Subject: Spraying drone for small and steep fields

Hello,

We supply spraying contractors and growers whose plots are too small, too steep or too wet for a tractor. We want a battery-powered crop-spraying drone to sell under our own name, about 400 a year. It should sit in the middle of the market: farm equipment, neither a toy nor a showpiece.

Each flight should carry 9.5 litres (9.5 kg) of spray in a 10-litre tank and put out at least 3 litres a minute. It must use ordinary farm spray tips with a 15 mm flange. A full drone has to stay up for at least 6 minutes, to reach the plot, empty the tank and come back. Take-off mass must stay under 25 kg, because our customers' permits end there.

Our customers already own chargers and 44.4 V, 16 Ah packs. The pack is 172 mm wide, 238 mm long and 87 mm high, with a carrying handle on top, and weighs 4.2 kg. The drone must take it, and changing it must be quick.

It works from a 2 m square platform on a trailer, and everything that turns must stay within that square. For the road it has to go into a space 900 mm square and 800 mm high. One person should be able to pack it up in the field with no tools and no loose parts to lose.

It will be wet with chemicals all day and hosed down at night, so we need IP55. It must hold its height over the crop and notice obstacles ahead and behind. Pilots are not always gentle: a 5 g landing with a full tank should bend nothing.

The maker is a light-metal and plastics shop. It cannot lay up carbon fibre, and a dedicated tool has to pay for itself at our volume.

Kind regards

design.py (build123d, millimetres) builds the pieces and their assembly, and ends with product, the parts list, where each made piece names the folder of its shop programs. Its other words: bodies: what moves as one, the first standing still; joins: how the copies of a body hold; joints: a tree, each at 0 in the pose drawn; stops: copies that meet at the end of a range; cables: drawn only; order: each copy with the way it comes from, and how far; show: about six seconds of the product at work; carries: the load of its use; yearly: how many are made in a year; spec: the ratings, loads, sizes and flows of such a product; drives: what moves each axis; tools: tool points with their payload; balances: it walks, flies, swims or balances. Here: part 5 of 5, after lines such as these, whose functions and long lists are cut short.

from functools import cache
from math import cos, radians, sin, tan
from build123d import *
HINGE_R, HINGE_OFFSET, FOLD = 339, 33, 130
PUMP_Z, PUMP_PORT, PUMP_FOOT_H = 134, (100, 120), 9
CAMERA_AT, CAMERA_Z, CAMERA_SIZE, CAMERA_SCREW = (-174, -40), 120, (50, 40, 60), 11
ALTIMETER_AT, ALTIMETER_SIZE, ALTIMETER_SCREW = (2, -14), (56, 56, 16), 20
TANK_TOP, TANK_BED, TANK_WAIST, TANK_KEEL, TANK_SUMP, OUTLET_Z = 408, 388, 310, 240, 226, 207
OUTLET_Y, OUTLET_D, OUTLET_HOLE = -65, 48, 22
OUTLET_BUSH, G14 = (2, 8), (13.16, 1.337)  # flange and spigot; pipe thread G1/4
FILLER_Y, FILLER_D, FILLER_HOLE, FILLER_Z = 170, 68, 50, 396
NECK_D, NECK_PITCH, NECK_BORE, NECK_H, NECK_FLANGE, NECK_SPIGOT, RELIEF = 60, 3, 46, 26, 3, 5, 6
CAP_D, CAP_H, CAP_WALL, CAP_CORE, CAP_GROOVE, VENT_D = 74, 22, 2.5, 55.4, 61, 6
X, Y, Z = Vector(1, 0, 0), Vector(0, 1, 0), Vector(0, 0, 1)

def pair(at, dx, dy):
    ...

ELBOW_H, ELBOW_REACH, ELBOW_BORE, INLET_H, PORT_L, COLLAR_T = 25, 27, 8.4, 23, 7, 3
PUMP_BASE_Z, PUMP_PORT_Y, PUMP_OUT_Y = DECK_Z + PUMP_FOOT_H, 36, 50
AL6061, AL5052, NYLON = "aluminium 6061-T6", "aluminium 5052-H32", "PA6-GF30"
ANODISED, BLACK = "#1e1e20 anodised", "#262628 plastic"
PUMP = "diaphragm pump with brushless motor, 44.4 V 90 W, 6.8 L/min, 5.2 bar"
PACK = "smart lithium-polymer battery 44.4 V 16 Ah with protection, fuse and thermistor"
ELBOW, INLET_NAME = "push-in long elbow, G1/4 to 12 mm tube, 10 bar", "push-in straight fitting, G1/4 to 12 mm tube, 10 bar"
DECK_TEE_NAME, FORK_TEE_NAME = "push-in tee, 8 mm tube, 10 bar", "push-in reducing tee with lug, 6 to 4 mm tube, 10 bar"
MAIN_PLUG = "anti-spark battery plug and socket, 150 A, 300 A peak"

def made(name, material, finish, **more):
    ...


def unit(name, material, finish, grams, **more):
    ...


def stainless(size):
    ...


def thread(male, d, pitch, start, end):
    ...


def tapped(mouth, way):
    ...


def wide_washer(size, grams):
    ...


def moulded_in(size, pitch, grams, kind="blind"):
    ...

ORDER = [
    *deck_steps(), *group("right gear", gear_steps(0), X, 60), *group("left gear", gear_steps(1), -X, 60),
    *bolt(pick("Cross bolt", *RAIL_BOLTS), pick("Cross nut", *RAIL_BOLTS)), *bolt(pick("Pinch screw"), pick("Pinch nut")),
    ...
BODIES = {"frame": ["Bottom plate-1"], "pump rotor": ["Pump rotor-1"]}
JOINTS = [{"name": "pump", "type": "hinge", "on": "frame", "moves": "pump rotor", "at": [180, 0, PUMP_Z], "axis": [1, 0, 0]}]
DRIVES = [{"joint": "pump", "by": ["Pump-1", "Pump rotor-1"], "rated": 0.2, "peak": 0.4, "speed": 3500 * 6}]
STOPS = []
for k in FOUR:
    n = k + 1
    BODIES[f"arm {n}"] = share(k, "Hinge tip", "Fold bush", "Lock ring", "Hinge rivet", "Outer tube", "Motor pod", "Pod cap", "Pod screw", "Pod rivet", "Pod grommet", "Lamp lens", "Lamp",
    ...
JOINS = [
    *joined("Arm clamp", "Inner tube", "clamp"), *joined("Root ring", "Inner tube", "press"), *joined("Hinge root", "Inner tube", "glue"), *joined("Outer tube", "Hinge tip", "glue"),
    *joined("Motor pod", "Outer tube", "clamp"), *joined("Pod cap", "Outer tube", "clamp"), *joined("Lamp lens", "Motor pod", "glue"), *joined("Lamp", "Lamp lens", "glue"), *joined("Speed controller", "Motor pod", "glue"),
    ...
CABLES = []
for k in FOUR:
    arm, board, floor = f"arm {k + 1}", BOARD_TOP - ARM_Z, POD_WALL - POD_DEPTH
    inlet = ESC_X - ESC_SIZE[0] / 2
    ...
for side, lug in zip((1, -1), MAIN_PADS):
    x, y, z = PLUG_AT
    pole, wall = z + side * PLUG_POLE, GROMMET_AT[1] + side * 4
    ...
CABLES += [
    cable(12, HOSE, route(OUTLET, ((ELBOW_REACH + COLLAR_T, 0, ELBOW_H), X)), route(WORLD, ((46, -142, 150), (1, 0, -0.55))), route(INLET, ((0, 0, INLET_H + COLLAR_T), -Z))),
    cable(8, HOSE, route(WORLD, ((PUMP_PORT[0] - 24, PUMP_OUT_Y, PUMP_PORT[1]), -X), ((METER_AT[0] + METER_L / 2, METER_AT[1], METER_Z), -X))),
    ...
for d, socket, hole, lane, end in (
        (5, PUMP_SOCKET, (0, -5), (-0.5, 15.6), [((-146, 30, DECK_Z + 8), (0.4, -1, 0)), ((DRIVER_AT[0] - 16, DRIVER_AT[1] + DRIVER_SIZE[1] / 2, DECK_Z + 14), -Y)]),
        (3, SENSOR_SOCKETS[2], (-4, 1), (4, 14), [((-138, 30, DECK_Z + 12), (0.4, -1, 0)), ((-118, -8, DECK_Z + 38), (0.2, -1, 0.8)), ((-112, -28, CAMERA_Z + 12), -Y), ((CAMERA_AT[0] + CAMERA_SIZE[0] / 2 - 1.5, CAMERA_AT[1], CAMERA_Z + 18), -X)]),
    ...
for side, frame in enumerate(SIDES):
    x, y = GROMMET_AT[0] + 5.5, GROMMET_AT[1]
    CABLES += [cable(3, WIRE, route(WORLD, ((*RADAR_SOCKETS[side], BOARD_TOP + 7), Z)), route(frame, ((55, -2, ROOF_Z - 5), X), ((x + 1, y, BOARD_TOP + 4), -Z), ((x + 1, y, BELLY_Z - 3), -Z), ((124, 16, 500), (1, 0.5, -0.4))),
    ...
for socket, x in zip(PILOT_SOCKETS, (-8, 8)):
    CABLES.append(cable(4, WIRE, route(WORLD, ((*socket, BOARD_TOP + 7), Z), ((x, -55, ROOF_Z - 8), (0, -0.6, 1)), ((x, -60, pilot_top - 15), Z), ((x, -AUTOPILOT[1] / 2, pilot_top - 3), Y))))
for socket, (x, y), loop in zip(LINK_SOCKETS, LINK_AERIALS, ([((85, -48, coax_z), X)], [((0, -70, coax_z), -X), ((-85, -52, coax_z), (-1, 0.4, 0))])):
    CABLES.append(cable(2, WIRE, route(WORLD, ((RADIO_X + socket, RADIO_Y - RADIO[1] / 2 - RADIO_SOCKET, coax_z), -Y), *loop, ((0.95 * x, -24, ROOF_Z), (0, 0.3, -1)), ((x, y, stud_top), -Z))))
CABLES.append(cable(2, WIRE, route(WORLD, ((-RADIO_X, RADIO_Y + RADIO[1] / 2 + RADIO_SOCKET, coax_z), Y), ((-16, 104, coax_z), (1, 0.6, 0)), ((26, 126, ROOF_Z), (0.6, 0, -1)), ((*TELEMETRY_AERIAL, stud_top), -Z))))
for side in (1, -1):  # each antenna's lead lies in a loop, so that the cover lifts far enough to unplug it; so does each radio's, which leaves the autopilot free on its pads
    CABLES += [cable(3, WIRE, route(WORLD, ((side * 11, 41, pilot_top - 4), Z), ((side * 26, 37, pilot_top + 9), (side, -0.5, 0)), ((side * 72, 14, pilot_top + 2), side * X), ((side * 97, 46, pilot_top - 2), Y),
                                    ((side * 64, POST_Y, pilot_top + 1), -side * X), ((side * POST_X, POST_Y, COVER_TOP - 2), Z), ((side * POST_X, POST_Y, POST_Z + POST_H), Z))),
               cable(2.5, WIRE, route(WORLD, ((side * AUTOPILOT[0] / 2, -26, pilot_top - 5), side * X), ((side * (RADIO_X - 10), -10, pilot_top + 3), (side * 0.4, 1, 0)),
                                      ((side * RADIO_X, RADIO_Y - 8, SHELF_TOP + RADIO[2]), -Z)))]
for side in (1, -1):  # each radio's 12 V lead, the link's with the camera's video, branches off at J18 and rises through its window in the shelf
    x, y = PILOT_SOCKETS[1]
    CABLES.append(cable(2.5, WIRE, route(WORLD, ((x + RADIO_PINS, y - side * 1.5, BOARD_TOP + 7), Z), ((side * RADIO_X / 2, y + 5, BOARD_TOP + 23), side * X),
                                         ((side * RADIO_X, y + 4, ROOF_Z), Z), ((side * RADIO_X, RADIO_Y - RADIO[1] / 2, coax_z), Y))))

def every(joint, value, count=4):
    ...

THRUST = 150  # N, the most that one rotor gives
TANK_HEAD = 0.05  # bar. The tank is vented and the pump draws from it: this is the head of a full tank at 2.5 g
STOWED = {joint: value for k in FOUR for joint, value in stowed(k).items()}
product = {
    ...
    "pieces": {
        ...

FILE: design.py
        "Deck": made("Deck", AL5052, ANODISED),
        "Pump": unit(PUMP, "aluminium", "#2a2a2e paint", 520, threads=[thread(False, *G14, (PUMP_PORT[0], -PUMP_PORT_Y, PUMP_PORT[1] - PUMP_Z), (PUMP_PORT[0], 10 - PUMP_PORT_Y, PUMP_PORT[1] - PUMP_Z))]),
        "Pump rotor": unit(PUMP, "steel", "steel", 130),
        "Pump mount": unit("rubber damping bush with steel sleeve 4.2 x 16 x 9", "rubber NR", "black rubber", 2.8),
        "Pump screw": stainless("ISO7380 M4x20"),
        "Pump nut": stainless("ISO10511 M4"),
        "Inlet fitting": unit(INLET_NAME, "brass", "brass", 39, threads=[thread(True, *G14, (0, 0, 0), (0, 0, -PORT_L))]),
        "Inlet collar": unit(INLET_NAME, "acetal", "#2a62d8 plastic", 0.8),
        "Flowmeter": unit("turbine flowmeter 0.2 to 8 L/min, 8 mm push-in ends, open collector, 12 V", "PA6", "black plastic", 50),
        "Pump driver": unit("potted pump speed controller, 12S 10 A", "aluminium", "#97938c paint", 60),
        "Camera bracket": made("Camera bracket", AL5052, ANODISED),
        "Camera": unit("sealed camera 1080p, 12 V 2 W", "PC", "#77777a plastic", 70, threads=[tapped((x, y, 0), Z) for x, y in pair((0, 0), CAMERA_SCREW, 0)]),
        "Camera screw": stainless("ISO7380 M3x8"),
        "Height radar": unit("sealed height radar 24 GHz, 12 V 1.5 W", "PBT", "#8d8583 plastic", 55, threads=[tapped((x, y, 0), -Z) for x, y in pair((0, 0), ALTIMETER_SCREW, 0)]),
        "Height radar screw": stainless("ISO7380 M3x8"),
        "Deck bolt": stainless("ISO7380 M3x10"),
        "Deck nut": stainless("ISO10511 M3"),
        "Deck tee": unit(DECK_TEE_NAME, "PBT", "black plastic", 11),
        "Deck tee collar": unit(DECK_TEE_NAME, "acetal", "#2a62d8 plastic", 0.5),
        "Tank": made("Tank", "HDPE", "#c6c5c6 plastic"),
        "Tank insert": moulded_in(4, 0.7, 2.5),
        "Tray insert": moulded_in(4, 0.7, 3.1, "flanged blind"),
        "Hanger insert": moulded_in(5, 0.8, 4.8, "flanged blind"),
        "Tank hanger": made("Tank hanger", AL5052, ANODISED),
        "Hanger washer": wide_washer(5, 2.4),
        "Hanger screw": stainless("ISO7380 M5x16"),
        "Outlet bush": made("Outlet bush", "HDPE", "#c6c5c6 plastic"),
        "Strainer": unit("thimble strainer 11 x 40, 50 mesh, with a barbed spigot", "PP", "stainless steel", 1.5),
        "Outlet elbow": unit(ELBOW, "PBT", "black plastic", 25, threads=[thread(True, *G14, (0, 0, 0), (0, 0, -PORT_L))]),
        "Outlet collar": unit(ELBOW, "acetal", "#2a62d8 plastic", 0.8),
        "Filler neck": made("Filler neck", "HDPE", "#c6c5c6 plastic", threads=[thread(True, NECK_D, NECK_PITCH, (0, 0, NECK_FLANGE + RELIEF), (0, 0, NECK_H))]),
        "Filler basket": unit("tank filler basket 43 x 50, 80 mesh", "PP", "stainless steel", 5),
        "Cap seal": made("Cap seal", "rubber FKM", "black rubber"),
        "Filler cap": made("Filler cap", "PP", BLACK, threads=[thread(False, NECK_D, NECK_PITCH, (0, 0, CAP_WALL - CAP_H), (0, 0, -RELIEF))]),
        "Vent valve": unit("two-way tank relief valve for a 6 mm hole, opens at 10 mbar vacuum and 50 mbar pressure", "rubber FKM", "black rubber", 0.8, flexible=True),
        "Battery tray": made("Battery tray", AL5052, ANODISED),
        "Tray washer": wide_washer(4, 1.2),
        "Tray screw": stainless("ISO7380 M4x10"),
        "Battery cushion": made("Battery cushion", "foam", "#2e2f2d rubber"),
        "Battery": unit(PACK, "ABS", "#2b2b2d plastic", 4180),
        "Battery socket": unit(PACK, "PA6", "#f2d600 plastic", 14),
        "Battery button": unit(PACK, "silicone", "#c0281e plastic", 2),
        "Battery gauge": unit(PACK, "PC", "#c4cbd6 plastic", 4),
        "Strap": unit("hook-and-loop battery strap, 25 mm webbing", "fabric", "black fabric", 16, flexible=True),
        "Main socket": unit(MAIN_PLUG, "PA6", "#f08a1c plastic", 18),
        "Main plug": unit(MAIN_PLUG, "PA6", "#f08a1c plastic", 18),
        "Plug tie": unit("cable tie 2.5 x 160, nylon, 80 N", "PA6", "black plastic", 0.5, flexible=True),
    },
    "bodies": BODIES,
    "joins": JOINS,
    "joints": JOINTS,
    "stops": STOPS,
    "drives": DRIVES,
    "balances": True,
    "tools": [{"on": "Tank-1", "at": [0, 0, TANK_WAIST], "payload_kg": 9.5}],
    "carries": [{"on": ["Tank-1"], "newtons": 93}],
    "cables": CABLES,
    "order": ORDER,
    "show": [
        {"move": {**every("rotor", 1800), "pump": 3600}, "seconds": 3, "steady": True},
        {"move": STOWED, "seconds": 1},
        {"move": every("fold", FOLD), "seconds": 1.5},
        {"move": every("fold", 0), "seconds": 1.5},
        {"move": dict.fromkeys(STOWED, 0), "seconds": 1},
        {"move": {**every("rotor", 3600), "pump": 7200}, "seconds": 2, "steady": True},
    ],
    "spec": {"grams": 11100 + 4200, "volts": 44.4, "ip": 55,
             "loads": [{"on": "Prop hub-1", "newtons": THRUST, "way": [0, 0, 1]}, {"in": "Tank-1", "bar": TANK_HEAD}],
             "flows": [{"of": "water", "bar": TANK_HEAD, "in": [0, FILLER_Y, FILLER_Z + 10], "out": [0, OUTLET_Y, OUTLET_Z - 10], "bore": 8}]},
}
